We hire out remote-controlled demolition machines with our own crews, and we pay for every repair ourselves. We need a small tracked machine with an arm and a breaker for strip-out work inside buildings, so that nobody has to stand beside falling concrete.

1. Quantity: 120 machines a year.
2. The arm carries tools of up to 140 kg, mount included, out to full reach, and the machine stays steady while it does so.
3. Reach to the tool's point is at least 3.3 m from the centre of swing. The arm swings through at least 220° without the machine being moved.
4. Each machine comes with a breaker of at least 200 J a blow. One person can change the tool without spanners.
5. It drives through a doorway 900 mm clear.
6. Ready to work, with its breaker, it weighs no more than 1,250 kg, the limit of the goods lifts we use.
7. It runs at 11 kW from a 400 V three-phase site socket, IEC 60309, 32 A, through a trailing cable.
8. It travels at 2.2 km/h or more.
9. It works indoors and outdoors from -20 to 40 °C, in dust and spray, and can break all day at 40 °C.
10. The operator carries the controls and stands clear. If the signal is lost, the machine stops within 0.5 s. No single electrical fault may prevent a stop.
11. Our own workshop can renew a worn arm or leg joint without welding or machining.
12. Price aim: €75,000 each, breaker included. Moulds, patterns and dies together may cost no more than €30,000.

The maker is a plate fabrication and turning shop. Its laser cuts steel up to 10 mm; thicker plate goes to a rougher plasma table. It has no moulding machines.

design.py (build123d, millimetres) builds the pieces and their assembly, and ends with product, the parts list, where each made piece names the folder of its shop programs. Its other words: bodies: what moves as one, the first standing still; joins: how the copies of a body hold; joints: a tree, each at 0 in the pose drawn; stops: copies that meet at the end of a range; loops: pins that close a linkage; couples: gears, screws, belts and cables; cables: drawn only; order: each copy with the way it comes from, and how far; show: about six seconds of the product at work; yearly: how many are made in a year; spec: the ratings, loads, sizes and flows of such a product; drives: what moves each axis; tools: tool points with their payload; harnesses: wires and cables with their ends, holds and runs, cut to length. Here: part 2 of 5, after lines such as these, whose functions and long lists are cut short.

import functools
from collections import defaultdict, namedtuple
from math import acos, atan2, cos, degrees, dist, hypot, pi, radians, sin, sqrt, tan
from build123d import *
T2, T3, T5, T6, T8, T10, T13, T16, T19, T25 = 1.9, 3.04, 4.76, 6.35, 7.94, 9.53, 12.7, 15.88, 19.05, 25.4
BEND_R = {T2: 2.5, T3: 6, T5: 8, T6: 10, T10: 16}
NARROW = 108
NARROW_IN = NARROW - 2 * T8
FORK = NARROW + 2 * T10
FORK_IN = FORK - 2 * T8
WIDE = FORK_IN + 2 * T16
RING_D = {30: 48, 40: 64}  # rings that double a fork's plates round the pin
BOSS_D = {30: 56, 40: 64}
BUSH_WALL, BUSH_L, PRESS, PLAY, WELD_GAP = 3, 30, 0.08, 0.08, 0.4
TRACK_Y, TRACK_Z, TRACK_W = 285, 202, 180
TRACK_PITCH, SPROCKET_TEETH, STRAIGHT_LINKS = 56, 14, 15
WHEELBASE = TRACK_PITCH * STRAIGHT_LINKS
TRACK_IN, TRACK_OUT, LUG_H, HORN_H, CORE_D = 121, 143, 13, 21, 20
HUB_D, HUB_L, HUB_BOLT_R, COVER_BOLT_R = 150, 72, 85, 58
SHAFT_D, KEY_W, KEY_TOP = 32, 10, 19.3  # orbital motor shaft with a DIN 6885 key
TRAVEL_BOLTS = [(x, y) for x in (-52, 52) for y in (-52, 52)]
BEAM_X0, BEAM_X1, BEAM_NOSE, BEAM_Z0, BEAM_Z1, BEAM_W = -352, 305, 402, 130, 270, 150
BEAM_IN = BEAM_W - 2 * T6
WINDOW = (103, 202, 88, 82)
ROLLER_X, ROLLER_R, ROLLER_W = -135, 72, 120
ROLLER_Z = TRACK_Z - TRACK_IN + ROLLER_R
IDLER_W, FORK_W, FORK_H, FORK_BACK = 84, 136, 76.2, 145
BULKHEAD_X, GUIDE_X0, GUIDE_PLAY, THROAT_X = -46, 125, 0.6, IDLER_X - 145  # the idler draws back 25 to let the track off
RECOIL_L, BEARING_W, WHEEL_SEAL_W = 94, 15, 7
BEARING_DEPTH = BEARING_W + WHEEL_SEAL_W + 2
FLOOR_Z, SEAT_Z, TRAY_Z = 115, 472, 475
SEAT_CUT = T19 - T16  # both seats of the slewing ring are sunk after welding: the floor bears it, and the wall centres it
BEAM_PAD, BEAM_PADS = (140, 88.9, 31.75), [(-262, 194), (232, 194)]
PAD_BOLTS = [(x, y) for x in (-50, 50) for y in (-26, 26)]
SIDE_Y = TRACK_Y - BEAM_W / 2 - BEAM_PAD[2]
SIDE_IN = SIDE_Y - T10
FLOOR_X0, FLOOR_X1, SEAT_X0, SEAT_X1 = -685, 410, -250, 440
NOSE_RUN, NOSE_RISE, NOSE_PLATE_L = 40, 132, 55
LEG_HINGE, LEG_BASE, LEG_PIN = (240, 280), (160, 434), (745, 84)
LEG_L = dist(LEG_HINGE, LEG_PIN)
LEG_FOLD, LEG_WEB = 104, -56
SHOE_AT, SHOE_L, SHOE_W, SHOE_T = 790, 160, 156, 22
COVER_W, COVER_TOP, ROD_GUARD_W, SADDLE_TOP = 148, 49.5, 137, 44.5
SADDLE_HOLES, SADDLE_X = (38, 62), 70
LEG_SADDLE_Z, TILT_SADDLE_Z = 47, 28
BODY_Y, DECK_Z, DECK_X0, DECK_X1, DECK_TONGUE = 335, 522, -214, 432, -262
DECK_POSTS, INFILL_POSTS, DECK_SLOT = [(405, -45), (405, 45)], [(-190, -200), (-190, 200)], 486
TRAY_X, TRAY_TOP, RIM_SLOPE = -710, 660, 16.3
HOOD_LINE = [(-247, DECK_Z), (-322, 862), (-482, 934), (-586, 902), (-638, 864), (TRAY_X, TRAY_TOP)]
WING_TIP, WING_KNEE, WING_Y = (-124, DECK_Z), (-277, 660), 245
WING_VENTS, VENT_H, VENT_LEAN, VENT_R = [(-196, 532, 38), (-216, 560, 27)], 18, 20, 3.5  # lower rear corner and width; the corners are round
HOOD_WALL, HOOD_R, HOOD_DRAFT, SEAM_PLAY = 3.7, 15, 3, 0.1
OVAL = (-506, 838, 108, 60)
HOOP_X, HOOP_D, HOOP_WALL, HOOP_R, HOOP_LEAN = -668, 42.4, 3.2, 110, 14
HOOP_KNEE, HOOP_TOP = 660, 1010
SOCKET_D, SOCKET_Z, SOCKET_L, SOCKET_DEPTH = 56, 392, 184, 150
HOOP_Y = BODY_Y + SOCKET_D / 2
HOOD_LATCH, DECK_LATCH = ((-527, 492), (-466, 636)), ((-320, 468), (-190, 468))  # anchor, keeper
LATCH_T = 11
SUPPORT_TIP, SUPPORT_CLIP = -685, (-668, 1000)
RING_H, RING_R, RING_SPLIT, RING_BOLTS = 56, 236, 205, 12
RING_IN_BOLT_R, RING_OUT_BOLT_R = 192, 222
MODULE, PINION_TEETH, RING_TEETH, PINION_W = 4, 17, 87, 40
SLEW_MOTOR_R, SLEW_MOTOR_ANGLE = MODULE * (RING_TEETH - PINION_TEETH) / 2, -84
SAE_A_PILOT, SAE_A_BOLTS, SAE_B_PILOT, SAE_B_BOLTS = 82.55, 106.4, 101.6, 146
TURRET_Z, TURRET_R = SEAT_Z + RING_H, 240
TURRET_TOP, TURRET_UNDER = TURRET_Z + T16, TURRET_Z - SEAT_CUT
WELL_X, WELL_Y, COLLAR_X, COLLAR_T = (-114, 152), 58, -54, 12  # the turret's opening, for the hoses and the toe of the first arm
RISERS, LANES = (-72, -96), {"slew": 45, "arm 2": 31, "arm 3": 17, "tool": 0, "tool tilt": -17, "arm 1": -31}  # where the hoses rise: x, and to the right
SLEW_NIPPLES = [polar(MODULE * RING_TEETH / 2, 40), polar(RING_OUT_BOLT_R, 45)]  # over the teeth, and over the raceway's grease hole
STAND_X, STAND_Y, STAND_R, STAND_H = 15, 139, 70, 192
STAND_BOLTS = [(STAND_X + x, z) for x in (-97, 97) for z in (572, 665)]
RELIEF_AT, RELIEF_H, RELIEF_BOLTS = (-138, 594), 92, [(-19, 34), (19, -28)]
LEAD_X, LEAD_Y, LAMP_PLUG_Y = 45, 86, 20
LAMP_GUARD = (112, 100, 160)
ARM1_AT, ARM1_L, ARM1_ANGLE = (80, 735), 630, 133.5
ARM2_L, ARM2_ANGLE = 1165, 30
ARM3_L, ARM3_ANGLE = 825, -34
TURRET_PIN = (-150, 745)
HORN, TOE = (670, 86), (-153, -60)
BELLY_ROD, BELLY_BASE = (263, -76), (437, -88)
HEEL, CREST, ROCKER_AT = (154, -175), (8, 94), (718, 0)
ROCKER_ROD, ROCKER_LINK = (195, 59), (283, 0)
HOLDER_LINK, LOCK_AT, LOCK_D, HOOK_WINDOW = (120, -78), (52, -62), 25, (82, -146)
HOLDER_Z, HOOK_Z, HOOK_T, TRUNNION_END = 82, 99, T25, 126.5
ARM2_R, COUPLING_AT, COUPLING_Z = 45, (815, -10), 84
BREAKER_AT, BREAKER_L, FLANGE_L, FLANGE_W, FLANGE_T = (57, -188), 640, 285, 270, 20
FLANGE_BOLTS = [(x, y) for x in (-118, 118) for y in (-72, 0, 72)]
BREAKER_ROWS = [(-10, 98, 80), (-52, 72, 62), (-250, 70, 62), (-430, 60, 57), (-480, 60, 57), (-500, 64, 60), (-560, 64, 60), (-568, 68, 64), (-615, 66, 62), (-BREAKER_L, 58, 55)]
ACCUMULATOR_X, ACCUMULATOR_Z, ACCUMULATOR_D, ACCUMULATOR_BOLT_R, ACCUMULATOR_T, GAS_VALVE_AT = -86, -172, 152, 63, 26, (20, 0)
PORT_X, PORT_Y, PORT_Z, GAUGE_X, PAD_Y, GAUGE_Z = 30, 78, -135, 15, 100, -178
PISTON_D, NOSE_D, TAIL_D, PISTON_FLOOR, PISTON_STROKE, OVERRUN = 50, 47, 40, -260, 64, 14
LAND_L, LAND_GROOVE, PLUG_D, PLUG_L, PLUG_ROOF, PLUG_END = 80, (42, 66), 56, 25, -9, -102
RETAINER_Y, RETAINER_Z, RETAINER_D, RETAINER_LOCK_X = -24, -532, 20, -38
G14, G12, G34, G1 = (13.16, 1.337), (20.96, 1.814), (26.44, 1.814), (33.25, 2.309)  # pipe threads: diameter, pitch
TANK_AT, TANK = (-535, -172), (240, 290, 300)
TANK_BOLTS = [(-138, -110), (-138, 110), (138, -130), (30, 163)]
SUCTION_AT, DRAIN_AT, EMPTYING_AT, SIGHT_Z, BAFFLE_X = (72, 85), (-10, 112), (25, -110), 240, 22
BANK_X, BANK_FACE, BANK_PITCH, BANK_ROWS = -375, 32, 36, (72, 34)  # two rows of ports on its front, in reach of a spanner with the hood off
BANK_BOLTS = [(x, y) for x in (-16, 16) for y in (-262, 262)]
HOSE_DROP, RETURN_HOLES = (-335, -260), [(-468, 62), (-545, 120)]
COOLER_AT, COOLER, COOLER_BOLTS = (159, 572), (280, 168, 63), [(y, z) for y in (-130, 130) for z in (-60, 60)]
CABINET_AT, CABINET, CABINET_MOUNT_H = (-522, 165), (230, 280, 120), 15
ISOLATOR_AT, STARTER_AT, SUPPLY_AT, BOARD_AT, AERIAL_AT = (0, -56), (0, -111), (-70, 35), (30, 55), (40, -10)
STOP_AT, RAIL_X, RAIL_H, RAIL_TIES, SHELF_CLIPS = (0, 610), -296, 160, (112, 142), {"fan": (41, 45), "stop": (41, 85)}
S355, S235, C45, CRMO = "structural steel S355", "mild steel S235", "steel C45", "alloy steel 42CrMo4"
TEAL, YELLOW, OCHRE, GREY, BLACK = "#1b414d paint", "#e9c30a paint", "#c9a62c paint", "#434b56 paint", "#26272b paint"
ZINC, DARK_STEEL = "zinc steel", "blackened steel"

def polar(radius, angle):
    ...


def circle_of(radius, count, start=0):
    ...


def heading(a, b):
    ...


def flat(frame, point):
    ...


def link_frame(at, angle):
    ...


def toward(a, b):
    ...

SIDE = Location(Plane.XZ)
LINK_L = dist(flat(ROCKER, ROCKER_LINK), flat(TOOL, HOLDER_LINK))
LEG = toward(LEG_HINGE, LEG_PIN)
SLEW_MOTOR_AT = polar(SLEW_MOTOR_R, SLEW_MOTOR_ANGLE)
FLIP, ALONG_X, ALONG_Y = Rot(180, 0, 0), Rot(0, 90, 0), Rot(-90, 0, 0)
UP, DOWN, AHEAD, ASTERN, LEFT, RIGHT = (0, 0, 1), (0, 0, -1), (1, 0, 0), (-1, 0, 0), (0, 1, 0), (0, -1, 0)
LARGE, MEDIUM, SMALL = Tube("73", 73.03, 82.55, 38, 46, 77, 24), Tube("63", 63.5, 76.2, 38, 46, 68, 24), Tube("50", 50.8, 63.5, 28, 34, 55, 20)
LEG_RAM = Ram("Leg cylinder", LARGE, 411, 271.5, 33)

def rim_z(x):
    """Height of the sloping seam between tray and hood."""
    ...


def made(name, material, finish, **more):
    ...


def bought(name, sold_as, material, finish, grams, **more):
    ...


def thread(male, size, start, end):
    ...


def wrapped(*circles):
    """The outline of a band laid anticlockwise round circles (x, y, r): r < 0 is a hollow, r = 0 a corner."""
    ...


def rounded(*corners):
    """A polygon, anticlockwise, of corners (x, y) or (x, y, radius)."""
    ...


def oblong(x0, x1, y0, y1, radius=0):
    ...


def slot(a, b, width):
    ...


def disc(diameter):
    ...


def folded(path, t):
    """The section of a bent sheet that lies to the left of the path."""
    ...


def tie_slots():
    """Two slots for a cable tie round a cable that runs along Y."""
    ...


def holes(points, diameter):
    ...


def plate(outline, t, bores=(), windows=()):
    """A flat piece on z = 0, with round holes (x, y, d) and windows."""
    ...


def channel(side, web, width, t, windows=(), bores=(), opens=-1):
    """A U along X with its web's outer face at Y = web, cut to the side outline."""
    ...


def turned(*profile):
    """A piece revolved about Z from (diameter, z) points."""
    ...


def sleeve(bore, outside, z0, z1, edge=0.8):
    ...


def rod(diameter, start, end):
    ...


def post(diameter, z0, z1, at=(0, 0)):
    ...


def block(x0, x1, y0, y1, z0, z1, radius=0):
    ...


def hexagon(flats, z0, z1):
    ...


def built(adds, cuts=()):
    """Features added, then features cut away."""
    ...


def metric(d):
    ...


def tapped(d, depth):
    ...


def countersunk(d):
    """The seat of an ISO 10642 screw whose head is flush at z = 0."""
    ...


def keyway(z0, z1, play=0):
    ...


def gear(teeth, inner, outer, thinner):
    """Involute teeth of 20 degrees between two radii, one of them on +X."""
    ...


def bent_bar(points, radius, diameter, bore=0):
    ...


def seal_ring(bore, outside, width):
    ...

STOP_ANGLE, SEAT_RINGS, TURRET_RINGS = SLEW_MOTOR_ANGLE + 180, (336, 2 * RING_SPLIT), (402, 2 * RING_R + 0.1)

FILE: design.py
@made("Leg bracket", S355, GREY)
def make_leg_bracket():
    (hx, hz), (bx, bz) = LEG_HINGE, LEG_BASE
    outline = wrapped((-hx, hz, 54), (hx, hz, 54), (bx, bz, 38), (70, 400, -40), (-70, 400, -40), (-bx, bz, 38))
    return plate(outline, T8, [(-hx, hz, 40), (hx, hz, 40), (-bx, bz, 30), (bx, bz, 30)])


def box_tube(wide, high, length):
    return plate(oblong(-wide / 2, wide / 2, -high / 2, high / 2, 2 * T6), length, windows=[oblong(T6 - wide / 2, wide / 2 - T6, T6 - high / 2, high / 2 - T6, T6)])


# The spacer is nearly as wide as the chassis, and two nose plates carry its top and bottom on between the chassis sides
LEG_SPACER, SPACER_Z = (304.8, 76.2, FORK_IN), 297.5


@made("Nose plate", S355, BLACK)
def make_nose_plate():
    return plate(oblong(-SIDE_IN, SIDE_IN, 0, NOSE_PLATE_L), T6)


@made("Leg spacer", S355, GREY)
def make_leg_spacer():
    return built([box_tube(*LEG_SPACER)], [rod(8, (0, 0, FORK_IN / 2), (0, -50, FORK_IN / 2))])


@made("Beam pad", S355, GREY)
def make_beam_pad():
    with BuildPart() as part:
        Box(*BEAM_PAD, align=(Align.CENTER, Align.CENTER, Align.MIN))
        with Locations(PAD_BOLTS):
            Hole(6)
    return part.part


# ---------------------------------------------------------------- Track units: Z points outward from the middle of the track

@made("Track beam", S355, GREY)
def make_track_beam():
    x, z, long, high = WINDOW
    shoulder = BEAM_Z1 - 18
    side = rounded((BEAM_X0, BEAM_Z0, 5), (BEAM_NOSE - 25, BEAM_Z0, 25), (BEAM_NOSE + 4, TRACK_Z - 5, 70), (BEAM_NOSE - 8, shoulder, 22), (BEAM_X1, shoulder), (BEAM_X1, BEAM_Z1 + 1), (BEAM_X0, BEAM_Z1 + 1))
    with BuildPart() as part:
        add(channel(side, BEAM_Z1, BEAM_W, T6, [oblong(x - long / 2, x + long / 2, z - high / 2, z + high / 2 - 5, 5)], [(ROLLER_X, ROLLER_Z, 13)]))
        add(block(THROAT_X, BEAM_X1 + 30, BEAM_Z1 - 10, BEAM_Z1 + 1, -22, 22), mode=Mode.SUBTRACT)  # the idler's rim stands through the top
    return part.part


@made("Beam bulkhead", S355, GREY)
def make_beam_bulkhead():
    top = BEAM_Z1 - T6 - TRACK_Z
    return plate(rounded((-BEAM_IN / 2, -60), (BEAM_IN / 2, -60), (BEAM_IN / 2, top, 14), (-BEAM_IN / 2, top, 14)), T10, [(0, 0, 21)])


@made("Fork guide", S355, GREY)
def make_fork_guide():
    half = BEAM_IN / 2
    return plate(rounded((GUIDE_X0, -half), (BEAM_X1, -half), (BEAM_X1, -46), (THROAT_X, -46, 10), (THROAT_X, 46, 10), (BEAM_X1, 46), (BEAM_X1, half), (GUIDE_X0, half)), T6)


@made("Idler fork", S235, BLACK)
def make_idler_fork():
    half = FORK_W / 2
    with BuildPart() as part:
        with BuildSketch(Plane.XZ):
            add(folded([(30, half), (-FORK_BACK, half), (-FORK_BACK, -half), (30, -half)], T10))
        extrude(amount=FORK_H / 2, both=True)
        add([turn * Pos(0, 0, half) * countersunk(10) for turn in (Rot(), FLIP)], mode=Mode.SUBTRACT)
    return part.part


@made("Fork block", S355, BLACK)
def make_fork_block():
    return plate(oblong(-42, 42, -33, 33, 4), T25, [(0, 0, 20)])


def wheel_bore(width):
    """Seats for two 6205 bearings, packed with grease, each behind a seal."""
    half, seat, floor = width / 2, 51.99, width / 2 - BEARING_DEPTH
    return [(53.6, half), (seat, half - 0.8), (seat, floor), (45, floor), (45, -floor), (seat, -floor), (seat, 0.8 - half), (53.6, -half)]


@bought("Wheel seal", "rotary shaft seal 25 x 52 x 7, type AS with dust lip, NBR", "rubber NBR", "black rubber", 16)
def make_wheel_seal():
    return turned((52, 0), (52, WHEEL_SEAL_W), (24.6, WHEEL_SEAL_W), (27, 4.5), (24.4, 1.5), (27, 0.5), (31, 0.5), (31, 4.5), (48, 4.5), (48, 0))


@bought("Recoil spring", "die spring ISO 10243, 50 x 25 x 102 free, 405 N/mm", "spring steel", "#c9a62c paint", 720)
def make_recoil_spring():
    """As fitted, at 3.2 kN. It gives 20 more when a stone is drawn in under the track"""
    return seal_ring(25, 50, RECOIL_L)


@made("Spring seat", S355, BLACK)
def make_spring_seat():
    return plate(disc(54), T6, [(0, 0, 21)])


def axle(length, width):
    end, shoulder, seat = length / 2, width / 2 - BEARING_DEPTH, 25.01
    return turned((0, -end), (23, -end), (seat, 1 - end), (seat, -shoulder), (31, -shoulder), (31, shoulder), (seat, shoulder), (seat, end - 1), (23, end), (0, end))


@made("Idler", C45, BLACK)
def make_idler():
    half, rim = IDLER_W / 2, 2 * TRACK_IN - CORE_D
    return turned((74, -half), (78, 2 - half), (78, -19), (90, -13), (rim - 8, -13), (rim, -10), (rim, 10), (rim - 8, 13), (90, 13), (78, 19), (78, half - 2), (74, half), *wheel_bore(IDLER_W))


@made("Idler axle", C45, DARK_STEEL)
def make_idler_axle():
    length = FORK_W - 2 * T10
    return built([axle(length, IDLER_W)], [turn * Pos(0, 0, length / 2) * tapped(10, 19) for turn in (Rot(), FLIP)])


@made("Track roller", C45, BLACK)
def make_track_roller():
    half, tread, waist = ROLLER_W / 2, 2 * ROLLER_R, 2 * (ROLLER_R - HORN_H - 3)
    return turned((tread - 6, -half), (tread, 3 - half), (tread, -37), (waist, -37), (waist, 37), (tread, 37), (tread, half - 3), (tread - 6, half), *wheel_bore(ROLLER_W))


@made("Roller axle", C45, DARK_STEEL)
def make_roller_axle():
    return built([axle(BEAM_IN, ROLLER_W)], [post(13, -BEAM_W, BEAM_W)])


@made("Sprocket", "wear steel 450 HB", BLACK)
def make_sprocket():
    step = 360 / SPROCKET_TEETH
    teeth = [circle for k in range(SPROCKET_TEETH) for circle in ((*polar(TRACK_IN + 14, k * step), 5), (*polar(TRACK_IN - CORE_D / 2 + 17, (k + 0.5) * step), -17))]
    return plate(wrapped(*teeth), T19, holes(circle_of(HUB_BOLT_R, 8), 8) + [(0, 0, 70)])


@made("Sprocket hub", CRMO, BLACK)
def make_sprocket_hub():
    """From the sprocket's outer face at z = 0."""
    with BuildPart() as part:
        add(turned((SHAFT_D + 2, -24), (68, -24), (69.9, -23), (69.9, 0), (194, 0), (194, 10), (190, 12), (HUB_D, 12), (HUB_D, HUB_L - 4), (HUB_D - 8, HUB_L),
                   (98, HUB_L), (98, 31), (SHAFT_D, 31), (SHAFT_D, -23)))
        add(keyway(-24, 31), mode=Mode.SUBTRACT)
        with PolarLocations(HUB_BOLT_R, 8):
            Hole(4.5)
        add([Pos(x, y, HUB_L) * tapped(6, 13) for x, y in circle_of(COVER_BOLT_R, 4, 45)], mode=Mode.SUBTRACT)
    return part.part


@made("Hub cover", S235, GREY)
def make_hub_cover():
    return built([plate(disc(HUB_D - 12), T6)], [Pos(x, y, T6) * countersunk(6) for x, y in circle_of(COVER_BOLT_R, 4, 45)])


def track_stations(shift):
    """A frame at each link, with X along the track and Y outward from the wheels' centre line."""
    step = 360 / SPROCKET_TEETH
    run = [Pos((k + shift) * TRACK_PITCH, 0) for k in range(STRAIGHT_LINKS)] + [Pos(WHEELBASE, 0) * Rot(0, 0, -(k + shift) * step) for k in range(SPROCKET_TEETH // 2)]
    return run + [Pos(WHEELBASE, 0) * Rot(0, 0, 180) * place for place in run]


@bought("Rubber track", "rubber track 180 x 56 x 44 with steel cords and cores", "rubber", "#2b2b2d rubber", 27000)
def make_rubber_track():
    half, crown, tip = TRACK_W / 2, TRACK_OUT + LUG_H, TRACK_IN - HORN_H
    band = Pos(0, 0, -half) * plate(slot((0, 0), (WHEELBASE, 0), 2 * TRACK_OUT), TRACK_W, windows=[slot((0, 0), (WHEELBASE, 0), 2 * TRACK_IN)])
    lug = plate(rounded((-16, TRACK_OUT - 3), (16, TRACK_OUT - 3), (10, crown), (-10, crown)), half - 16)
    horn = plate(rounded((-8, tip), (8, tip), (15, TRACK_IN + 3), (-15, TRACK_IN + 3)), 18)
    with BuildPart() as part:
        add(band)
        add([place * Pos(0, 0, 15) * lug for place in track_stations(0)] + [place * Pos(0, 0, 1 - half) * lug for place in track_stations(0.5)])
        add([place * Pos(0, 0, z) * horn for place in track_stations(0) for z in (-33, 15)])
        add([place * post(CORE_D, -16, 16, (0, TRACK_IN)) for place in track_stations(0)])
        add([place * block(-16, 16, TRACK_IN - 5, TRACK_OUT + 1, -12, 12) for place in track_stations(0.5)], mode=Mode.SUBTRACT)
    return part.part


TRAVEL_MOTOR = "orbital hydraulic wheel motor 315 cc with spring-applied brake and counterbalance valve, 32 mm keyed shaft"
HUB_SEAT = TRACK_Y + T19 / 2 - 24 - SIDE_Y  # from the motor's flange face to the hub


@bought("Travel motor", TRAVEL_MOTOR, "cast iron", BLACK, 16500)
def make_travel_motor():
    body = [post(110, -90, 0), block(-38, 38, -38, 38, -150, -90, 10), block(-66, 66, -66, 66, 0, 15, 14), post(100, 15, HUB_SEAT - 3)]
    return built(body, [post(45.1, 20, HUB_SEAT), post(60.2, 29.9, 50.1)] + [post(11, 0, 15, at) for at in TRAVEL_BOLTS])


def motor_shaft(root, seat, length):
    """An orbital motor's output: journal with thrust collar, keyed end and centre thread."""
    end = seat + length
    return built([post(45, root, seat), post(60, root + 9, root + 29), post(SHAFT_D - 0.03, seat, end), keyway(seat + 3, end - 3, 0.1)], [post(8, end - 18, end)])


@bought("Travel motor shaft", TRAVEL_MOTOR, "steel", "steel", 1500, threads=[thread(False, metric(8), (0, 0, HUB_SEAT + 54), (0, 0, HUB_SEAT + 36))])
def make_travel_motor_shaft():
    return motor_shaft(21, HUB_SEAT, 54)


# ---------------------------------------------------------------- Legs

@made("Leg", S355, GREY)
def make_leg():
    web, straight = LEG_WEB, LEG_WEB + BEND_R[T6] + T6 + 1
    heel, toe = (flat(LEG.inverse(), (SHOE_AT + run, SHOE_T)) for run in (0, 46))
    web_end, sole = (heel[0] + (y - heel[1]) / tan(radians(heading(heel, toe))) for y in (web, straight))  # both stand on the shoe
    side = rounded((-46, web - 1), (web_end, web - 1), (web_end, straight), (sole, straight), toe, (LEG_L + 22, 33, 30), (150, 36, 100), (60, 43, 100), (-46, 43, 42))
    window = ALONG_Y * block(412, 474, -19, 19, web, web + T6, 6)  # takes the cylinder's valve when the leg is folded
    return built([channel(side, web, NARROW, T6, bores=[(0, 0, BOSS_D[40] + WELD_GAP), (LEG_L, 0, 30)], opens=1)], [window])


@made("Shoe", "cast steel", GREY)
def make_shoe():
    with BuildPart() as part:
        with BuildSketch(Plane.XY.offset(SHOE_T / 2)) as waist:
            RectangleRounded(SHOE_L, SHOE_W, 52)
        extrude(waist.sketch, amount=SHOE_T / 2, both=True, taper=4)
        fillet(part.edges().group_by(Axis.Z)[0] + part.edges().group_by(Axis.Z)[-1], 9)
    return part.part


def top_holes(points):
    """Screw holes through a guard's web, at (X, Z)."""
    return [rod(6.6, (x, 30, z), (x, 60, z)) for x, z in points]


@made("Leg cover", S235, GREY)
def make_leg_cover():
    top, start = COVER_TOP + T3, -12
    tail = [(start, top), (start - 8, top), flat(link_frame((start - 8, top), 211), (95, 0))]
    with BuildPart() as part:
        add(channel(rounded((start, 10), (30, -28, 20), (392, -28, 8), (392, top + 1), (start, top + 1)), top, COVER_W, T3))
        with BuildSketch():
            add(folded(tail, T3))
        extrude(amount=FORK_IN / 2 - 2, both=True)
        add(link_frame(tail[1], 211) * block(68, 100, -10, 10, -12, 12), mode=Mode.SUBTRACT)  # a grease gun goes through here to the base eye
        add(top_holes([(SADDLE_X, -LEG_SADDLE_Z), (SADDLE_X, LEG_SADDLE_Z)]), mode=Mode.SUBTRACT)
    return part.part


@made("Leg rod guard", S235, GREY)
def make_leg_rod_guard():
    top = SADDLE_TOP + T3
    side = rounded((-305, -25, 8), (45, -25, 20), (88, 4, 6), (88, top + 1), (-305, top + 1))
    return built([channel(side, top, ROD_GUARD_W, T3)], top_holes([(x, 0) for x in SADDLE_HOLES]))


@made("Eye saddle", S355, GREY)
def make_eye_saddle():
    """Sits on a rod's eye and carries the rod guard"""
    blank = plate(rounded((-4, 16), (24, 12), (32, 25), (72, 25), (72, SADDLE_TOP), (-4, SADDLE_TOP)), T13, [(0, 0, BOSS_D[30])])
    return built([blank], [rod(6, (x, 20, T13 / 2), (x, SADDLE_TOP, T13 / 2)) for x in SADDLE_HOLES])


def barrel_saddle(tube, top, screw, half, high):
    blank = plate(oblong(-half, half, top - high, top, 7), T13, [(0, 0, tube.outside)])
    return built([blank], [rod(6, (x, 0, T13 / 2), (x, top, T13 / 2)) for x in (-screw, screw)])


@made("Leg saddle", S355, GREY)
def make_leg_saddle():
    return barrel_saddle(LEG_RAM.tube, COVER_TOP, LEG_SADDLE_Z, 59, 20)


# ---------------------------------------------------------------- Tray, deck, hood and hoop

def across(outline, half=BODY_Y + 10):
    """A side outline (x, z), run through the machine's width."""
    return SIDE * Pos(0, 0, -half) * plate(outline, 2 * half)


REAR_WALL = Location(Plane((TRAY_X, 0, 0), x_dir=LEFT, z_dir=AHEAD))


@made("Rear tray", S235, TEAL)
def make_rear_tray():
    corner, notch = TRAY_X + 14, -302
    top = rim_z(corner) - SEAM_PLAY
    side = rounded((TRAY_X - 1, 398), (corner, 398), (-645, 386, 15), (-509, 474, 10), (DECK_X0 - 1, 411), (DECK_X0 - 1, 498), (notch + 5, 498, 4), (notch, rim_z(notch) - SEAM_PLAY), (corner, top), (TRAY_X - 1, top))
    y, z = COOLER_AT
    with BuildPart() as part:
        with BuildSketch():
            add(folded([(DECK_X0, BODY_Y), (TRAY_X, BODY_Y), (TRAY_X, -BODY_Y), (DECK_X0, -BODY_Y)], T5))
        extrude(amount=TRAY_TOP)
        add(across(side), mode=Mode.INTERSECT)
        with BuildSketch(Plane(REAR_WALL)):
            add(oblong(-285, 285, 380, TRAY_Z - 6, 12))
            add([oblong(y + run - 12, y + run + 12, z - 72, z + 72, 4) for run in range(-105, 106, 30)])
            with Locations([(y + dy, z + dz) for dy, dz in COOLER_BOLTS]):
                Circle(3.3)
            with Locations(STOP_AT):
                Circle(11.25)
        extrude(amount=T5, mode=Mode.SUBTRACT)
    return part.part


@made("Tray floor", S235, TEAL)
def make_tray_floor():
    half = BODY_Y - T5
    screws = [(TANK_AT[0] + x, TANK_AT[1] + y) for x, y in TANK_BOLTS] + [(BANK_X + x, y) for x, y in BANK_BOLTS]
    ports = [(TANK_AT[0] + x, TANK_AT[1] + y, 60) for x, y in (SUCTION_AT, DRAIN_AT, EMPTYING_AT)] + holes(RETURN_HOLES, 50)
    return plate(rounded((TRAY_X + T5, -half, 10), (SEAT_X0, -half), (SEAT_X0, half), (TRAY_X + T5, half, 10)), T8, holes(screws, 8) + ports, [oblong(*HOSE_DROP, -168, 168, 8)])


@made("Deck cover", S235, YELLOW)
def make_deck_cover():
    nose, skirt = DECK_X1 - BEND_R[T3] - T3 - 1, DECK_Z - 12
    side = rounded((DECK_X0, 413), (275, 420, 60), (342, 434, 40), (388, 428, 30), (DECK_X1, 443, 5), (DECK_X1, skirt), (nose, skirt), (nose, DECK_Z + 1), (DECK_X0, DECK_Z + 1))
    with BuildPart() as part:
        add(SIDE * channel(side, DECK_Z, 2 * BODY_Y, T3, bores=[(*DECK_LATCH[1], 6.6)]))
        add(across(folded([(DECK_X1, 445), (DECK_X1, DECK_Z), (DECK_TONGUE, DECK_Z)], T3), BODY_Y - 13))
        add(Pos(0, 0, DECK_Z - T3) * plate(slot((DECK_TONGUE, 0), (0, 0), DECK_SLOT), T3), mode=Mode.SUBTRACT)  # open to the rear, so it draws off past the turret
        add([post(9, DECK_Z - T3, DECK_Z, at) for at in DECK_POSTS], mode=Mode.SUBTRACT)
    return part.part


@made("Deck infill", S235, YELLOW)
def make_deck_infill():
    """Closes the deck behind the turret, and carries the cover's two arms"""
    half = DECK_SLOT / 2 + 27
    return plate(oblong(DECK_TONGUE, -20, -half, half, 8), T5, [(0, 0, DECK_SLOT)] + holes(INFILL_POSTS, 9))


def hood_side(side):
    """The hood's side wall, which leans in from the seam: X down the seam, Z outward."""
    return Pos(TRAY_X, side * BODY_Y, TRAY_TOP) * Rot(0, RIM_SLOPE, 0) * Rot(-side * (90 - HOOD_DRAFT), 0, 0)


def on_hood(side, at):
    """The frame on the hood's side wall at (x, z), with Z outward."""
    wall = Plane(hood_side(side))
    return Location(Plane(wall.intersect(Axis((at[0], 0, at[1]), LEFT)), x_dir=wall.x_dir, z_dir=wall.z_dir))


@functools.cache
def hood_form(inset):
    """The hood as a solid, so far inside its outer skin; it runs on below the deck."""
    foot = DECK_Z - 60

    def beyond(a, b, y0=-400, y1=400):
        return SIDE * toward(a, b) * block(-900, 900, -600, inset, y0, y1)

    with BuildPart() as part:
        add(block(-800, 0, -380, 380, foot, 1000))
        for a, b in zip(HOOD_LINE[1:], HOOD_LINE[2:]):
            add(beyond(a, b), mode=Mode.SUBTRACT)
        add(beyond(*HOOD_LINE[:2]) & beyond(WING_TIP, WING_KNEE), mode=Mode.SUBTRACT)
        add(beyond(*HOOD_LINE[:2]) & ALONG_X * Pos(0, 0, -400) * plate(rounded((-1000, -WING_Y - 25 - inset), (-foot, -WING_Y + 3 - inset), (-foot, WING_Y - 3 + inset), (-1000, WING_Y + 25 + inset)), 500), mode=Mode.SUBTRACT)
        for side in (-1, 1):
            add(hood_side(side) * block(-900, 900, -900, 900, -inset, 200), mode=Mode.SUBTRACT)
        edges = [edge for edge in part.edges() if edge.center().Z > foot + 1]
        fillet([edge for edge in edges if edge.is_interior], HOOD_R + 5 + inset)
        fillet([edge for edge in part.edges() if edge.center().Z > foot + 1 and is_crease(part.part, edge)], HOOD_R - inset)
    return part.part


def is_crease(solid, edge):
    first, second = [face.normal_at(edge @ 0.5) for face in solid.faces() if any(edge.is_same(other) for other in face.edges())]
    return first.get_angle(second) > 1


NOTCH_W, NOTCH_H, NOTCH_D = 36, 76, 125  # sawn up the rear wall for the mains cable
CABLE_NOTCH = Pos(0, CABINET_AT[1] + ISOLATOR_AT[1] + NOTCH_W / 2) * SIDE * toward(HOOD_LINE[-1], HOOD_LINE[-2]) * Pos(0, 38)


def vent_corners(x, z, wide):
    return (x, z), (x + wide, z), (x + wide - VENT_LEAN, z + VENT_H), (x - VENT_LEAN, z + VENT_H)


@made("Hood", "ASA", "#e9c30a plastic")
def make_hood():
    knee = TRAY_X + (TRAY_TOP - DECK_Z) / tan(radians(RIM_SLOPE))
    with BuildPart() as part:
        add(hood_form(0))
        add(hood_form(HOOD_WALL), mode=Mode.SUBTRACT)
        add(across(rounded((-800, 400), (0, 400), (0, DECK_Z), (knee, DECK_Z), (-800, rim_z(-800))), 400), mode=Mode.SUBTRACT)
        with BuildSketch(Plane.XZ):
            with Locations(OVAL[:2]):
                SlotOverall(*OVAL[2:])
        extrude(amount=BODY_Y, both=True, mode=Mode.SUBTRACT)
        with BuildSketch(*[Plane.XZ.offset(side * BODY_Y) for side in (-1, 1)]):
            add([rounded(*[(*corner, VENT_R) for corner in vent_corners(*vent)]) for vent in WING_VENTS])
        extrude(amount=12, both=True, mode=Mode.SUBTRACT)
        add(CABLE_NOTCH * plate(slot((0, 0), (NOTCH_H, 0), NOTCH_D), NOTCH_W), mode=Mode.SUBTRACT)
        add([on_hood(side, HOOD_LATCH[1]) * post(6.6, -10, 10) for side in (-1, 1)], mode=Mode.SUBTRACT)
    return part.part


HOOP_FOOT, HOOP_BOLT_Z = SOCKET_Z + SOCKET_L - SOCKET_DEPTH, SOCKET_Z + SOCKET_L - 40
HOOP_CROWN = HOOP_X + (HOOP_TOP - HOOP_KNEE) * tan(radians(HOOP_LEAN))
HOOP_PATH = [(HOOP_X, -HOOP_Y, HOOP_FOOT), (HOOP_X, -HOOP_Y, HOOP_KNEE), (HOOP_CROWN, -HOOP_Y, HOOP_TOP), (HOOP_CROWN, HOOP_Y, HOOP_TOP), (HOOP_X, HOOP_Y, HOOP_KNEE), (HOOP_X, HOOP_Y, HOOP_FOOT)]


@made("Guard hoop", S235, "#3b3b41 paint")
def make_guard_hoop():
    locks = [rod(6.6, (HOOP_X, y, HOOP_BOLT_Z), (HOOP_X - HOOP_D, y, HOOP_BOLT_Z)) for y in (-HOOP_Y, HOOP_Y)]
    return built([bent_bar(HOOP_PATH, HOOP_R, HOOP_D, HOOP_D - 2 * HOOP_WALL)], locks)


@made("Hoop socket", S355, TEAL)
def make_hoop_socket():
    floor = SOCKET_L - SOCKET_DEPTH
    cup = turned((12, 0), (SOCKET_D - 6, 0), (SOCKET_D, 3), (SOCKET_D, SOCKET_L - 1), (SOCKET_D - 2, SOCKET_L), (45, SOCKET_L), (43, SOCKET_L - 1), (43, floor), (12, floor))
    return built([cup], [rod(6, (0, 0, HOOP_BOLT_Z - SOCKET_Z), (-SOCKET_D, 0, HOOP_BOLT_Z - SOCKET_Z))])


@made("Cable support", S235, "#7b8089 paint")
def make_cable_support():
    outline = rounded((SUPPORT_TIP, 986, 10), (HOOP_CROWN - 4, HOOP_TOP - 30), (HOOP_CROWN - 4, HOOP_TOP + 27), (SUPPORT_TIP, HOOP_TOP + 6, 10))
    return plate(outline, T10, [(*SUPPORT_CLIP, 6), (HOOP_CROWN, HOOP_TOP, HOOP_D)])


def draw_latch(latch, handle):
    """A rubber strap from its anchor at the origin, with an eye over the keeper and a T-handle. Drawn stretched, as fitted"""
    reach = dist(*latch)
    with BuildPart() as part:
        with BuildSketch():
            add([slot((0, 0), (reach - 30, 0), 28), slot((reach - 40, 0), (reach, 0), 32), oblong(reach, reach + handle, -6, 6), oblong(reach + handle - 9, reach + handle + 9, -26, 26, 5)])
            add([slot((reach - 42, 0), (reach, 0), 12), slot((28, 0), (reach - 68, 0), 8)], mode=Mode.SUBTRACT)
            Circle(5.8, mode=Mode.SUBTRACT)
        extrude(amount=LATCH_T)
    return part.part


@bought("Hood latch", "rubber T-handle draw latch, 250 mm", "rubber EPDM", "black rubber", 70)
def make_hood_latch():
    return draw_latch(HOOD_LATCH, 76)


@bought("Deck latch", "rubber T-handle draw latch, 200 mm", "rubber EPDM", "black rubber", 55)
def make_deck_latch():
    return draw_latch(DECK_LATCH, 48)


@made("Latch anchor", S235, BLACK)
def make_latch_anchor():
    return turned((0, 0), (12, 0), (12, LATCH_T), (18, LATCH_T), (20, LATCH_T + 1), (20, LATCH_T + 4), (0, LATCH_T + 4))


@made("Hood guide", S235, TEAL)
def make_hood_guide():
    """Stands on edge inside the tray's rim, and leads the hood onto the seam"""
    return plate(rounded((0, -30), (20, -30, 4), (20, 28, 4), (12, 28, 3), (0, 0)), T5)


@made("Latch keeper", S235, DARK_STEEL)
def make_latch_keeper():
    return built([turned((0, 0), (12, 0), (12, 14), (20, 14), (22, 15), (22, 18), (0, 18))], [FLIP * tapped(6, 10)])


# ---------------------------------------------------------------- Turret

SLEW_RING = "four-point ball slewing ring 472 x 56, internal gear module 4, 87 teeth, sealed"
RING_STEP = 8


@bought("Slew ring inner", SLEW_RING, "steel", DARK_STEEL, 13500)
def make_slew_ring_inner():
    pitch_r, top = MODULE * RING_TEETH / 2, RING_H - RING_STEP
    gaps = Rot(0, 0, SLEW_MOTOR_ANGLE) * gear(RING_TEETH, pitch_r - 0.7 * MODULE, pitch_r + 1.25 * MODULE, -0.3)
    bolts = circle_of(RING_IN_BOLT_R, RING_BOLTS)
    ring = plate(disc(2 * RING_SPLIT - 0.1), top, holes(bolts, 11), [gaps])
    return built([ring, seal_ring(2 * RING_SPLIT - 4, 2 * RING_SPLIT + 12, 12).moved(Pos(0, 0, 22))], [post(17.5, top - 11, top, at) for at in bolts])


@bought("Slew ring outer", SLEW_RING, "steel", DARK_STEEL, 15000,
        threads=[thread(False, metric(12), (*at, RING_H), (*at, RING_H - 24)) for at in circle_of(RING_OUT_BOLT_R, RING_BOLTS)])
def make_slew_ring_outer():
    bore, race = 2 * RING_SPLIT, 2 * RING_SPLIT + 12.1
    ring = turned((bore, RING_STEP), (2 * RING_R, RING_STEP), (2 * RING_R, RING_H), (bore, RING_H), (bore, 34.05), (race, 34.05), (race, 21.95), (bore, 21.95))
    return built([ring], [post(12, RING_H - 24, RING_H, at) for at in circle_of(RING_OUT_BOLT_R, RING_BOLTS)] + [post(5, RING_H / 2, RING_H, SLEW_NIPPLES[1])])


SLEW_MOTOR_BOLTS = [(-SAE_A_BOLTS / 2, 0), (SAE_A_BOLTS / 2, 0)]


@made("Turret plate", S355, BLACK)
def make_turret_plate():
    x, y = SLEW_MOTOR_AT
    motor = [(x, y, SAE_A_PILOT)] + [(x + dx, y, 12) for dx, _ in SLEW_MOTOR_BOLTS]  # SAE A flange
    bores = holes(circle_of(RING_OUT_BOLT_R, RING_BOLTS) + [(LEAD_X, -LEAD_Y), (LEAD_X, LEAD_Y)], 13.5) + motor + holes(SLEW_NIPPLES, 6)
    return built([plate(disc(2 * TURRET_R), T19, bores, [oblong(*WELL_X, -WELL_Y, WELL_Y, 10)])], [seal_ring(*TURRET_RINGS, SEAT_CUT)])


@made("Turret pan", S235, BLACK)
def make_turret_pan():
    """Shuts the turret's opening from below, so that no rubble reaches the slew gear. The lead is tied to it on the slew axis"""
    hoses = oblong(WELL_X[0] + 4, COLLAR_X - 4, 3 - WELL_Y, WELL_Y - 14, 8)
    return plate(oblong(WELL_X[0] - 8, WELL_X[1] + 6, -WELL_Y - 8, WELL_Y + 8, 18), T3, windows=[hoses] + [Rot(0, 0, 90) * gap for gap in tie_slots()])


@made("Hose collar", "rubber NBR", "black rubber")
def make_hose_collar():
    """Closes round the hoses, and keeps them off the cut edges"""
    rows = [slot((x, -LANES["slew"]), (x, -LANES["arm 1"]), 14) for x in RISERS]
    return plate(oblong(WELL_X[0], COLLAR_X, -WELL_Y, WELL_Y, 10), COLLAR_T, holes([(x, 0) for x in RISERS], 20.5), rows)


@made("Turret cheek", S355, BLACK)
def make_turret_cheek():
    outline = wrapped((-172, TURRET_TOP, 0), (150, TURRET_TOP, 0), (125, 660, 35), (*ARM1_AT, 54), (-30, 790, -62), (*TURRET_PIN, 40))
    screws = STAND_BOLTS + [(RELIEF_AT[0] + x, RELIEF_AT[1] + z) for x, z in RELIEF_BOLTS]
    return plate(outline, T10, [(*ARM1_AT, 40), (*TURRET_PIN, 30)] + holes(screws, 8))


CHEEK_IN = WIDE / 2 - T10


@made("Turret web", S355, BLACK)
def make_turret_web():
    return plate(oblong(-CHEEK_IN, CHEEK_IN, 0, 110), T10, windows=[slot((-22, 45), (22, 45), 44)])


@made("Thrust ring 40", S355, BLACK)
def make_thrust_ring_40():
    return plate(disc(80), T6, [(0, 0, 40)])


@made("Thrust ring 30", S355, BLACK)
def make_thrust_ring_30():
    return plate(disc(60), T6, [(0, 0, 30)])


SLEW_MOTOR = "orbital hydraulic motor 200 cc with spring-applied brake 450 N m, SAE A flange, 32 mm keyed shaft"
PINION_SEAT = T16 + 6


@bought("Slew motor", SLEW_MOTOR, "cast iron", BLACK, 9500)
def make_slew_motor():
    flange = Pos(0, 0, -15) * plate(wrapped((-SAE_A_BOLTS / 2, 0, 11), (0, -1, 47), (SAE_A_BOLTS / 2, 0, 11), (0, 1, 47)), 15, holes(SLEW_MOTOR_BOLTS, 13.5))
    return built([flange, post(SAE_A_PILOT - 0.06, 0, 7), block(-41, 41, -41, 41, -110, -15, 14), post(88, -182, -110)], [post(45.1, -51, 8), post(60.2, -41.1, -20.9)])


@bought("Slew motor shaft", SLEW_MOTOR, "steel", "steel", 1300, threads=[thread(False, metric(8), (0, 0, PINION_SEAT + PINION_W - 1), (0, 0, PINION_SEAT + PINION_W - 19))])
def make_slew_motor_shaft():
    return motor_shaft(-50, PINION_SEAT, PINION_W - 1)


PINION_BACKLASH = 0.3


@made("Slew pinion", CRMO, DARK_STEEL)
def make_slew_pinion():
    pitch_r = MODULE * PINION_TEETH / 2
    with BuildPart() as part:
        add(plate(gear(PINION_TEETH, pitch_r - 1.25 * MODULE, pitch_r + MODULE, PINION_BACKLASH), PINION_W))
        add(turned((0, 0), (SHAFT_D + 1.6, 0), (SHAFT_D, 0.8), (SHAFT_D, PINION_W), (0, PINION_W)), mode=Mode.SUBTRACT)
        add(keyway(0, PINION_W), mode=Mode.SUBTRACT)
    return part.part


STAND_BACK = STAND_Y - WIDE / 2  # from the stand's centre to the cheek
PIPE_Z = (50, 82)
BRAKE_PIPE_Y = 35  # from the stand's centre, behind the lower pipe

@made("Lamp stand", S235, BLACK)
def make_lamp_stand():
    """A half-round shroud over the slew motor, with two feet on the cheek at +Y."""
    feet = [folded([(-STAND_R - 45, STAND_BACK - T3), (-STAND_R, STAND_BACK - T3), (-STAND_R, 0)], T3), folded([(STAND_R, 0), (STAND_R, STAND_BACK - T3), (STAND_R + 45, STAND_BACK - T3)], T3)]
    with BuildPart() as part:
        with BuildSketch():
            Circle(STAND_R)
            Circle(STAND_R - T3, mode=Mode.SUBTRACT)
            Rectangle(3 * STAND_R, STAND_R, align=(Align.CENTER, Align.MIN), mode=Mode.SUBTRACT)
            add(feet)
        extrude(amount=STAND_H)
        add(block(-130, 130, STAND_BACK - 14, STAND_BACK + 1, 140, STAND_H), mode=Mode.SUBTRACT)  # clears the main pin's cap
        add([rod(9, (x - STAND_X, 0, z - TURRET_TOP), (x - STAND_X, STAND_Y, z - TURRET_TOP)) for x, z in STAND_BOLTS], mode=Mode.SUBTRACT)
        add([rod(16, (-STAND_R, 18, z), (STAND_R, 18, z)) for z in PIPE_Z], mode=Mode.SUBTRACT)
        add(rod(10, (-STAND_R, BRAKE_PIPE_Y, PIPE_Z[0]), (0, BRAKE_PIPE_Y, PIPE_Z[0])), mode=Mode.SUBTRACT)
    return part.part


@made("Stand lid", S235, BLACK)
def make_stand_lid():
    return plate(rounded((-STAND_R, -STAND_R, 30), (STAND_R, -STAND_R, 30), (STAND_R, STAND_BACK - 14), (-STAND_R, STAND_BACK - 14)), T5, [(0, -8, 6.6), (0, LAMP_PLUG_Y, 24)])


@made("Lamp guard", S235, TEAL)
def make_lamp_guard():
    """A slotted wall with two slotted wings and a roof, open toward the arm at +Y."""
    long, deep, high = LAMP_GUARD
    relief = BEND_R[T3] + T3 + 1
    with BuildPart() as part:
        with BuildSketch():
            add(folded([(-long / 2, deep / 2), (-long / 2, -deep / 2), (long / 2, -deep / 2), (long / 2, deep / 2)], T3))
        extrude(amount=high - relief)
        add([block(x, x + T3, relief + 2 - deep / 2, deep / 2, 0, high - T3 - 0.6) for x in (-long / 2, long / 2 - T3)])
        with BuildSketch(Plane.YZ):
            add(folded([(deep / 2, high), (-deep / 2, high), (-deep / 2, 0)], T3))
        extrude(amount=long / 2 - relief, both=True)
        add(block(T3 + 0.6 - long / 2, long / 2 - T3 - 0.6, relief + 2 - deep / 2, deep / 2, high - T3, high))
        for plane, middle, columns in ((Plane.XZ, 0, 4), (Plane.YZ, 5, 3)):
            with BuildSketch(plane):
                with Locations((middle, 68)), GridLocations(21.5, 24, columns, 5):
                    RectangleRounded(17.5, 19, 2)
            extrude(amount=long, both=True, mode=Mode.SUBTRACT)
    return part.part


@bought("Work lamp", "LED work lamp 24 V 18 W, IP67", "aluminium", "#2c3a48 paint", 420, threads=[thread(False, metric(6), (0, 0, 0), (0, 0, 14))])
def make_work_lamp():
    head = Pos(-24, 0, 72) * ALONG_X * plate(oblong(-38, 38, -36, 36, 12), 52)
    return built([post(26, 0, 36), head], [post(6, 0, 14), rod(60, (25, 0, 72), (28, 0, 72))])


@bought("Slew valve", "crossover relief and brake release valve block, 175 bar, coil 24 V 18 W", "aluminium", "#77787a paint", 1600)
def make_slew_valve():
    """On the cheek at z = 0."""
    plugs = [Pos(3, y) * Pos(0, 0, RELIEF_H) * built([post(22, 0, 4)], [hexagon(8, 1, 4)]) for y in (-12, 18)]
    coil = [rod(18, (3, 44, 62), (3, 118, 62)), rod(36, (3, 54, 62), (3, 104, 62))]
    return built([block(-29, 29, -44, 44, 0, RELIEF_H, 2), *plugs, *coil], [post(9, 0, RELIEF_H, at) for at in RELIEF_BOLTS])


# ---------------------------------------------------------------- Arms: welded boxes, X from pivot to pivot

def boss_hole(at, d):
    return (*at, BOSS_D[d] + WELD_GAP)


# Strips as (from, to, lower face). Those of the first arm lie on its upper boss, which closes the box
ARM1_FRONT, ARM1_BACK, DOUBLER_END = (70, ARM1_L + 6, -BOSS_D[40] / 2 - T6), (45, ARM1_L + 6, BOSS_D[40] / 2), 170
ARM2_TOP, ARM2_BOTTOM = (70, 1090, 33), (140, 1025, -42)
ARM2_END, TILT_HOSES_Z = ((ARM2_BOTTOM[1], ARM2_BOTTOM[2] + T16), ARM2_TOP[1:]), (-14, -30)
ARM3_TOP, ARM3_BOTTOM = (200, 675, 12), (60, 675, -38)
ARM3_BACK = ((-8, -46), (46, -103))


def strip(span, width, windows=(), t=T6):
    return plate(oblong(span[0], span[1], -width / 2, width / 2), t, windows=windows)


@made("Arm 1 side", S355, TEAL)
def make_arm_1_side():
    outline = wrapped((*TOE, 36), (20, -198, -150), (ARM1_L, 0, 48), (*HORN, 36), (555, 142, -80), (0, 10, 52))
    return plate(outline, T8, [boss_hole((0, 0), 40), boss_hole((ARM1_L, 0), 40), (*TOE, 30), (*HORN, 30)])


@made("Arm 1 doubler", S355, TEAL)
def make_arm_1_doubler():
    """Inside each side plate, from the toe past the main pivot into the box: 160 MPa when cylinder 2 stalls"""
    outline = wrapped((*TOE, RING_D[30] / 2), (-114, -52, -15), (DOUBLER_END - 4, -38, 4), (DOUBLER_END - 4, 51, 4), (0, 10, 45))
    return plate(outline, T10, [boss_hole((0, 0), 40), (*TOE, 30)])


def necked_strip(span):
    """Narrower where it runs in between the doublers."""
    wide, neck, step = NARROW_IN / 2, NARROW_IN / 2 - T10, DOUBLER_END + 1
    return plate(rounded((span[0], -neck), (step, -neck), (step + T10, -wide), (span[1], -wide), (span[1], wide), (step + T10, wide), (step, neck), (span[0], neck)), T6)


@made("Arm 1 front", S355, TEAL)
def make_arm_1_front():
    return necked_strip(ARM1_FRONT)


@made("Arm 1 back", S355, TEAL)
def make_arm_1_back():
    return necked_strip(ARM1_BACK)


HOSE_SLOT = ((335, -60), (398, -58))


@made("Arm 2 side", S355, TEAL)
def make_arm_2_side():
    outline = wrapped((0, 0, ARM2_R), (*BELLY_ROD, 34), (*BELLY_BASE, 38), (645, -200, -150), (ARM2_L, 0, ARM2_R))
    return plate(outline, T8, [(0, 0, 40), (ARM2_L, 0, 40), (*BELLY_ROD, 30), (*BELLY_BASE, 30)], [slot(*HOSE_SLOT, 26)])


@made("Arm 2 top", S355, TEAL)
def make_arm_2_top():
    return strip(ARM2_TOP, FORK_IN)


@made("Arm 2 bottom", S355, TEAL)
def make_arm_2_bottom():
    """Heavy, as it carries the arm's twist past the windows for valves and hoses"""
    return strip(ARM2_BOTTOM, FORK_IN, [slot((381, 0), (534, 0), 72), slot((752, 0), (908, 0), 44)], T16)


@made("Arm 2 end", S355, TEAL)
def make_arm_2_end():
    """Slants from bottom to top and closes the box behind the front fork. The tilt hoses pass through its notch"""
    return strip((0, dist(*ARM2_END)), FORK_IN, [slot((56, 22), (100, 22), 38)], T10)


@made("Coupling guard", S235, TEAL)
def make_coupling_guard():
    """A roof over the tool couplings, with a tab down each side of the arm that carries one."""
    x, y = COUPLING_AT
    with BuildPart() as part:
        with BuildSketch():
            add(folded([(x + 200, ARM2_R + T5), (x, ARM2_R + T5), (x, y - 22)], T5))
        extrude(amount=COUPLING_Z + 20, both=True)
        add(block(x - 1, x + 22, -60, 60, -FORK / 2 - 2, FORK / 2 + 2), mode=Mode.SUBTRACT)
        add([rod(21.5, (x, y, z), (x + T5, y, z)) for z in (-COUPLING_Z, COUPLING_Z)], mode=Mode.SUBTRACT)
    return part.part


BULKHEAD_STUD, NUT_SEAT = 33, 17
HOSE_NUT_X = T5 - BULKHEAD_STUD + NUT_SEAT  # its seat bears on the stud's end, 3 clear of the lock nut


@bought("Tool coupling", "flat-face quick coupling ISO 16028 1/2, bulkhead, with hose end", "steel", ZINC, 620, threads=[thread(True, G12, (0, 0, 0), (0, 0, -BULKHEAD_STUD))])
def make_tool_coupling():
    body = turned((10, -BULKHEAD_STUD), (G12[0], -BULKHEAD_STUD), (G12[0], 0), (26, 0), (26, 40), (36, 42), (36, 84), (32, 86), (32, 92), (36, 94), (36, 112), (28, 114), (28, 150), (20, 152), (20, 170), (27, 170), (27, 205), (10, 205))
    return built([body, hexagon(30, 0, 14), hexagon(30, 132, 148)], [post(10, -BULKHEAD_STUD, 205)])


@bought("Bulkhead nut", "bulkhead lock nut G1/2", "steel", ZINC, 20, threads=[thread(False, G12, (0, 0, 0), (0, 0, 8))])
def make_bulkhead_nut():
    return built([hexagon(27, 0, 8)], [post(G12[0], 0, 8)])


@bought("Hose nut", "hose end G1/2 with swivel nut and ferrule, DN12", "steel", ZINC, 140, threads=[thread(False, G12, (0, 0, 0), (0, 0, NUT_SEAT))])
def make_hose_nut():
    return built([hexagon(27, 0, 20), post(18, 20, 30), post(27, 30, 68)], [post(G12[0], 0, NUT_SEAT), post(10, 0, 68)])


@made("Hose guide", S235, TEAL)
def make_hose_guide():
    return plate(rounded((-22, 0), (22, 0), (22, 44, 20), (-22, 44, 20)), T6, [(0, COUPLING_Z - FORK / 2, 30)])


@bought("Hose grommet", "split rubber grommet for a 30 mm hole in 6.35 mm plate, bore 21", "rubber EPDM", "black rubber", 6)
def make_hose_grommet():
    return turned((21, -3), (33, -3), (33, 0), (30, 0), (30, T6), (35, T6), (35, T6 + 3), (21, T6 + 3))


@made("Arm 3 side", S355, TEAL)
def make_arm_3_side():
    outline = wrapped((0, 0, 44), (*HEEL, 34), (388, -264, -210), (ARM3_L, 0, 43), (262, 246, -200), (*CREST, 36))
    return plate(outline, T8, [boss_hole((0, 0), 40), boss_hole((ARM3_L, 0), 40), boss_hole(ROCKER_AT, 30), (*HEEL, 30), (*CREST, 30)])


@made("Arm 3 top", S355, TEAL)
def make_arm_3_top():
    return strip(ARM3_TOP, NARROW_IN)


@made("Arm 3 bottom", S355, TEAL)
def make_arm_3_bottom():
    return strip(ARM3_BOTTOM, NARROW_IN)


@made("Arm 3 back", S355, TEAL)
def make_arm_3_back():
    return strip((0, round(dist(*ARM3_BACK))), NARROW_IN)


@made("Crest ear", S355, TEAL)
def make_crest_ear():
    return plate(wrapped((0, 0, 31), (112, -18, 8), (140, 20, 8)), T10, [(0, 0, 30)])


TILT_GUARD_TOP, TILT_GUARD_W, TILT_ROD_GUARD_W = 38, 86, 98


@made("Tilt barrel guard", S235, TEAL)
def make_tilt_barrel_guard():
    top = TILT_GUARD_TOP + T3
    side = rounded((44, 26), (140, -27, 15), (440, -27, 8), (440, top + 1), (44, top + 1))
    return built([channel(side, top, TILT_GUARD_W, T3, [slot((165, 3), (262, 3), 28)])], top_holes([(SADDLE_X, -TILT_SADDLE_Z), (SADDLE_X, TILT_SADDLE_Z)]))


@made("Tilt rod guard", S235, TEAL)
def make_tilt_rod_guard():
    top = SADDLE_TOP + T3
    side = rounded((-508, 33), (-398, -31, 8), (-34, -31, 8), (-34, 32, 15), (4, 32), (4, top + 1), (-508, top + 1))
    return built([channel(side, top, TILT_ROD_GUARD_W, T3)], top_holes([(-x, 0) for x in SADDLE_HOLES]))


@made("Tilt saddle", S355, TEAL)
def make_tilt_saddle():
    return barrel_saddle(SMALL, TILT_GUARD_TOP, TILT_SADDLE_Z, 39, 15)


# ---------------------------------------------------------------- Tilt linkage, tool holder and adapter

ROCKER_STAY = (222, 8)


@made("Rocker", S355, TEAL)
def make_rocker():
    outline = wrapped((0, 0, 35), (140, -142, -164), (*ROCKER_LINK, 35), (186, -12, 116))
    return plate(outline, T16, holes([(0, 0), ROCKER_ROD, ROCKER_LINK], 30))


@made("Rocker stay", S355, TEAL)
def make_rocker_stay():
    return turned((0, 0), (20, 0), (24, 2), (24, FORK_IN - 2), (20, FORK_IN), (0, FORK_IN))


@made("Link plate", S355, TEAL)
def make_link_plate():
    outline = wrapped((0, 0, 38), (LINK_L / 2, -226, -200), (LINK_L, 0, 38), (LINK_L / 2, 226, -200))
    return plate(outline, T10, [boss_hole((0, 0), 30), boss_hole((LINK_L, 0), 30)])


@made("Holder plate", S355, BLACK)
def make_holder_plate():
    outline = wrapped((0, 0, 46), (12, -100, 14), (*HOLDER_LINK, 41), (92, -12, 20))
    return plate(outline, T16, [boss_hole((0, 0), 40), boss_hole(HOLDER_LINK, 30), (*LOCK_AT, LOCK_D)])


@made("Holder web", S355, BLACK)
def make_holder_web():
    return plate(oblong(8, 76, -HOLDER_Z, HOLDER_Z), T10)


@made("Trunnion 40", S355, BLACK)
def make_trunnion_40():
    return sleeve(40, BOSS_D[40], FORK_IN / 2, TRUNNION_END)


@made("Trunnion 30", S355, BLACK)
def make_trunnion_30():
    return sleeve(30, BOSS_D[30], FORK_IN / 2, TRUNNION_END)


SEAT_PLAY, HOOK_CURL, HOOK_LOCK_D = 0.05, 30, LOCK_D + 0.5  # the lock hole is drilled from the two seats


@made("Adapter hook", S355, BLACK)
def make_adapter_hook():
    """Hooks over the rear trunnion from behind, and swings up under the front one. The lip curls past the trunnion's top, and keeps an unpinned tool."""
    base, (x, y), seat, front = BREAKER_AT[1] + T13, HOLDER_LINK, BOSS_D[40] / 2 + SEAT_PLAY, BOSS_D[30] / 2 + SEAT_PLAY
    brow, lip = polar(seat / cos(radians(HOOK_CURL / 2)), 90 - HOOK_CURL / 2), flat(link_frame((0, 0), -HOOK_CURL), (3, seat))
    outline = rounded((-68, base), (192, base), (200, -66, 22), (x + 48, -60, 12), (x + 15.2, y - front, 28), (x - 29, y - front, 28), (x - 32, -40, 14), (26, -40, 14), (14, -96, 20), (-seat, -92, 20),
                      (-seat, seat, 32), (*brow, 31), (*lip, 1.5), (20, 62, 12), (-48, 66, 35), (-88, -50, 90))
    return plate(outline, HOOK_T, [(*LOCK_AT, HOOK_LOCK_D)], [slot(HOOK_WINDOW, (HOOK_WINDOW[0], base), 38)])


@made("Adapter base", S355, BLACK)
def make_adapter_base():
    return plate(oblong(-FLANGE_L / 2, FLANGE_L / 2, -FLANGE_W / 2, FLANGE_W / 2, 22), T13, holes(FLANGE_BOLTS, 13.5) + holes([(PORT_X, -PORT_Y), (PORT_X, PORT_Y)], 34) + [(0, 0, 12)])


LOCK_GRIP = HOOK_Z + HOOK_T
LOCK, LOCK_CLIP_Z, LOCK_FLAT = link_frame(LOCK_AT, 48), LOCK_GRIP + 5, 14  # the clip stands 3 clear of the hook, for the weldment's width


@made("Pin key", S355, BLACK)
def make_pin_key():
    """Lies against the flat of the lock pin's head"""
    return plate(oblong(-LOCK_FLAT - 14, -LOCK_FLAT - 0.2, -20, 20, 2), T6)


@made("Lock pin", CRMO, DARK_STEEL)
def make_lock_pin():
    d, end = LOCK_D - 0.2, LOCK_GRIP + 35
    return built([turned((0, -LOCK_GRIP - 8), (36, -LOCK_GRIP - 8), (38, -LOCK_GRIP - 7), (38, -LOCK_GRIP), (d, -LOCK_GRIP), (d, end - 25), (d - 9, end), (0, end))],
                 [rod(4.1, (-20, 0, LOCK_CLIP_Z), (20, 0, LOCK_CLIP_Z)), block(-20, -LOCK_FLAT, -20, 20, -LOCK_GRIP - 8, -LOCK_GRIP)])


@bought("R-clip", "R-clip of 4 mm wire for a 25 mm pin", "spring steel", ZINC, 25, flexible=True)
def make_r_clip():
    return bent_bar([(-28, 0, 0), (88, 0, 0), (88, 30, 0), (58, 30, 0), (24, 6, 0), (0, 16.2, 0), (-18, 7, 0), (-32, 16, 0)], 11, 4)


# ---------------------------------------------------------------- Breaker

def drafted(z, half_x, half_y, radius, x=0):
    """A section of the breaker casting, with draft both ways from the parting at y = 0."""
    lean = half_x - half_y * tan(radians(2))
    return Pos(x, 0, z) * rounded((-half_x, 0), (-lean, -half_y, radius), (lean, -half_y, radius), (half_x, 0), (lean, half_y, radius), (-lean, half_y, radius))


ACCUMULATOR = Pos(ACCUMULATOR_X, 0, ACCUMULATOR_Z) * Rot(0, -90, 0)
ACCUMULATOR_BOLTS, ACCUMULATOR_GRIP = circle_of(ACCUMULATOR_BOLT_R, 8, 22.5), 15
SUPPORT_D, SUPPORT_SEAT, GALLERY_D, GALLERY_FLOOR, BEAD_D, RIM_GAP = 100, -28, 90, -36, 90, 2.5
DISH_MOUTH, DISH_FLOOR, OIL_DISH, GAS_DISH = 82, 60, -20.5, 13
VALVE_CHEST_X = 80
VALVE_CHEST = [(-15, VALVE_CHEST_X / 2, 58), (-305, VALVE_CHEST_X / 2, 58), (-345, 18, 50)]


@functools.cache
def breaker_casting():
    half = FLANGE_W / 2
    stem = [drafted(z, half_x, half_y, 22) for z, half_x, half_y in BREAKER_ROWS]
    boss = [drafted(RETAINER_Z + z, half_x, half_y, 8, -40) for z, half_x, half_y in ((58, 16, 40), (32, 52, 46), (-30, 52, 46), (-48, 20, 40))]
    with BuildPart() as part:
        extrude(drafted(0, FLANGE_L / 2, half, 22), 2 * FLANGE_T, dir=DOWN)
        with BuildSketch(Plane.YZ):
            Polygon((-half, 0), (-half, -FLANGE_T), (0, -FLANGE_T - 5), (half, -FLANGE_T), (half, 0), align=None)
        extrude(amount=FLANGE_L, both=True, mode=Mode.INTERSECT)
        loft(stem, ruled=True)
        loft(boss, ruled=True)
        loft([drafted(z, half_x, half_y, 16, VALVE_CHEST_X / 2) for z, half_x, half_y in VALVE_CHEST], ruled=True)
        add(ACCUMULATOR * turned((0, -90), (96, -90), (ACCUMULATOR_D, -30), (ACCUMULATOR_D, 0), (0, 0)))
        for side in (-1, 1):
            pads = [Pos(0, side * y, 0) * SIDE * rounded((-28 - grow, PORT_Z + grow / 8, 10), (GAUGE_X - 5, GAUGE_Z - 45 - 2 * grow, 22), (66, GAUGE_Z - grow, 12), (66, PORT_Z + grow / 8, 10)).moved(Pos(grow / 8, 0))
                    for y, grow in ((40, 12), (PAD_Y, 0))]
            loft(pads, ruled=True)
    return part.part


WEAR_BUSH_D, WEAR_BUSH_L, BUSH_SEAT_L, PLUG_THREAD = 62, 78, 152, (60, 2)
BREAKER_BORE = [(PLUG_THREAD[0], 0), (PLUG_THREAD[0], -PLUG_L), (PLUG_D + 2, -PLUG_L), (PLUG_D, -PLUG_L - 3.5), (PLUG_D, PLUG_END), (PISTON_D + 1.5, PLUG_END), (PISTON_D, PLUG_END - 1.5),
                (PISTON_D, PISTON_FLOOR), (NOSE_D, PISTON_FLOOR), (NOSE_D, BUSH_SEAT_L - BREAKER_L), (WEAR_BUSH_D, BUSH_SEAT_L - BREAKER_L), (WEAR_BUSH_D, 1 - BREAKER_L), (WEAR_BUSH_D + 2, -BREAKER_L)]
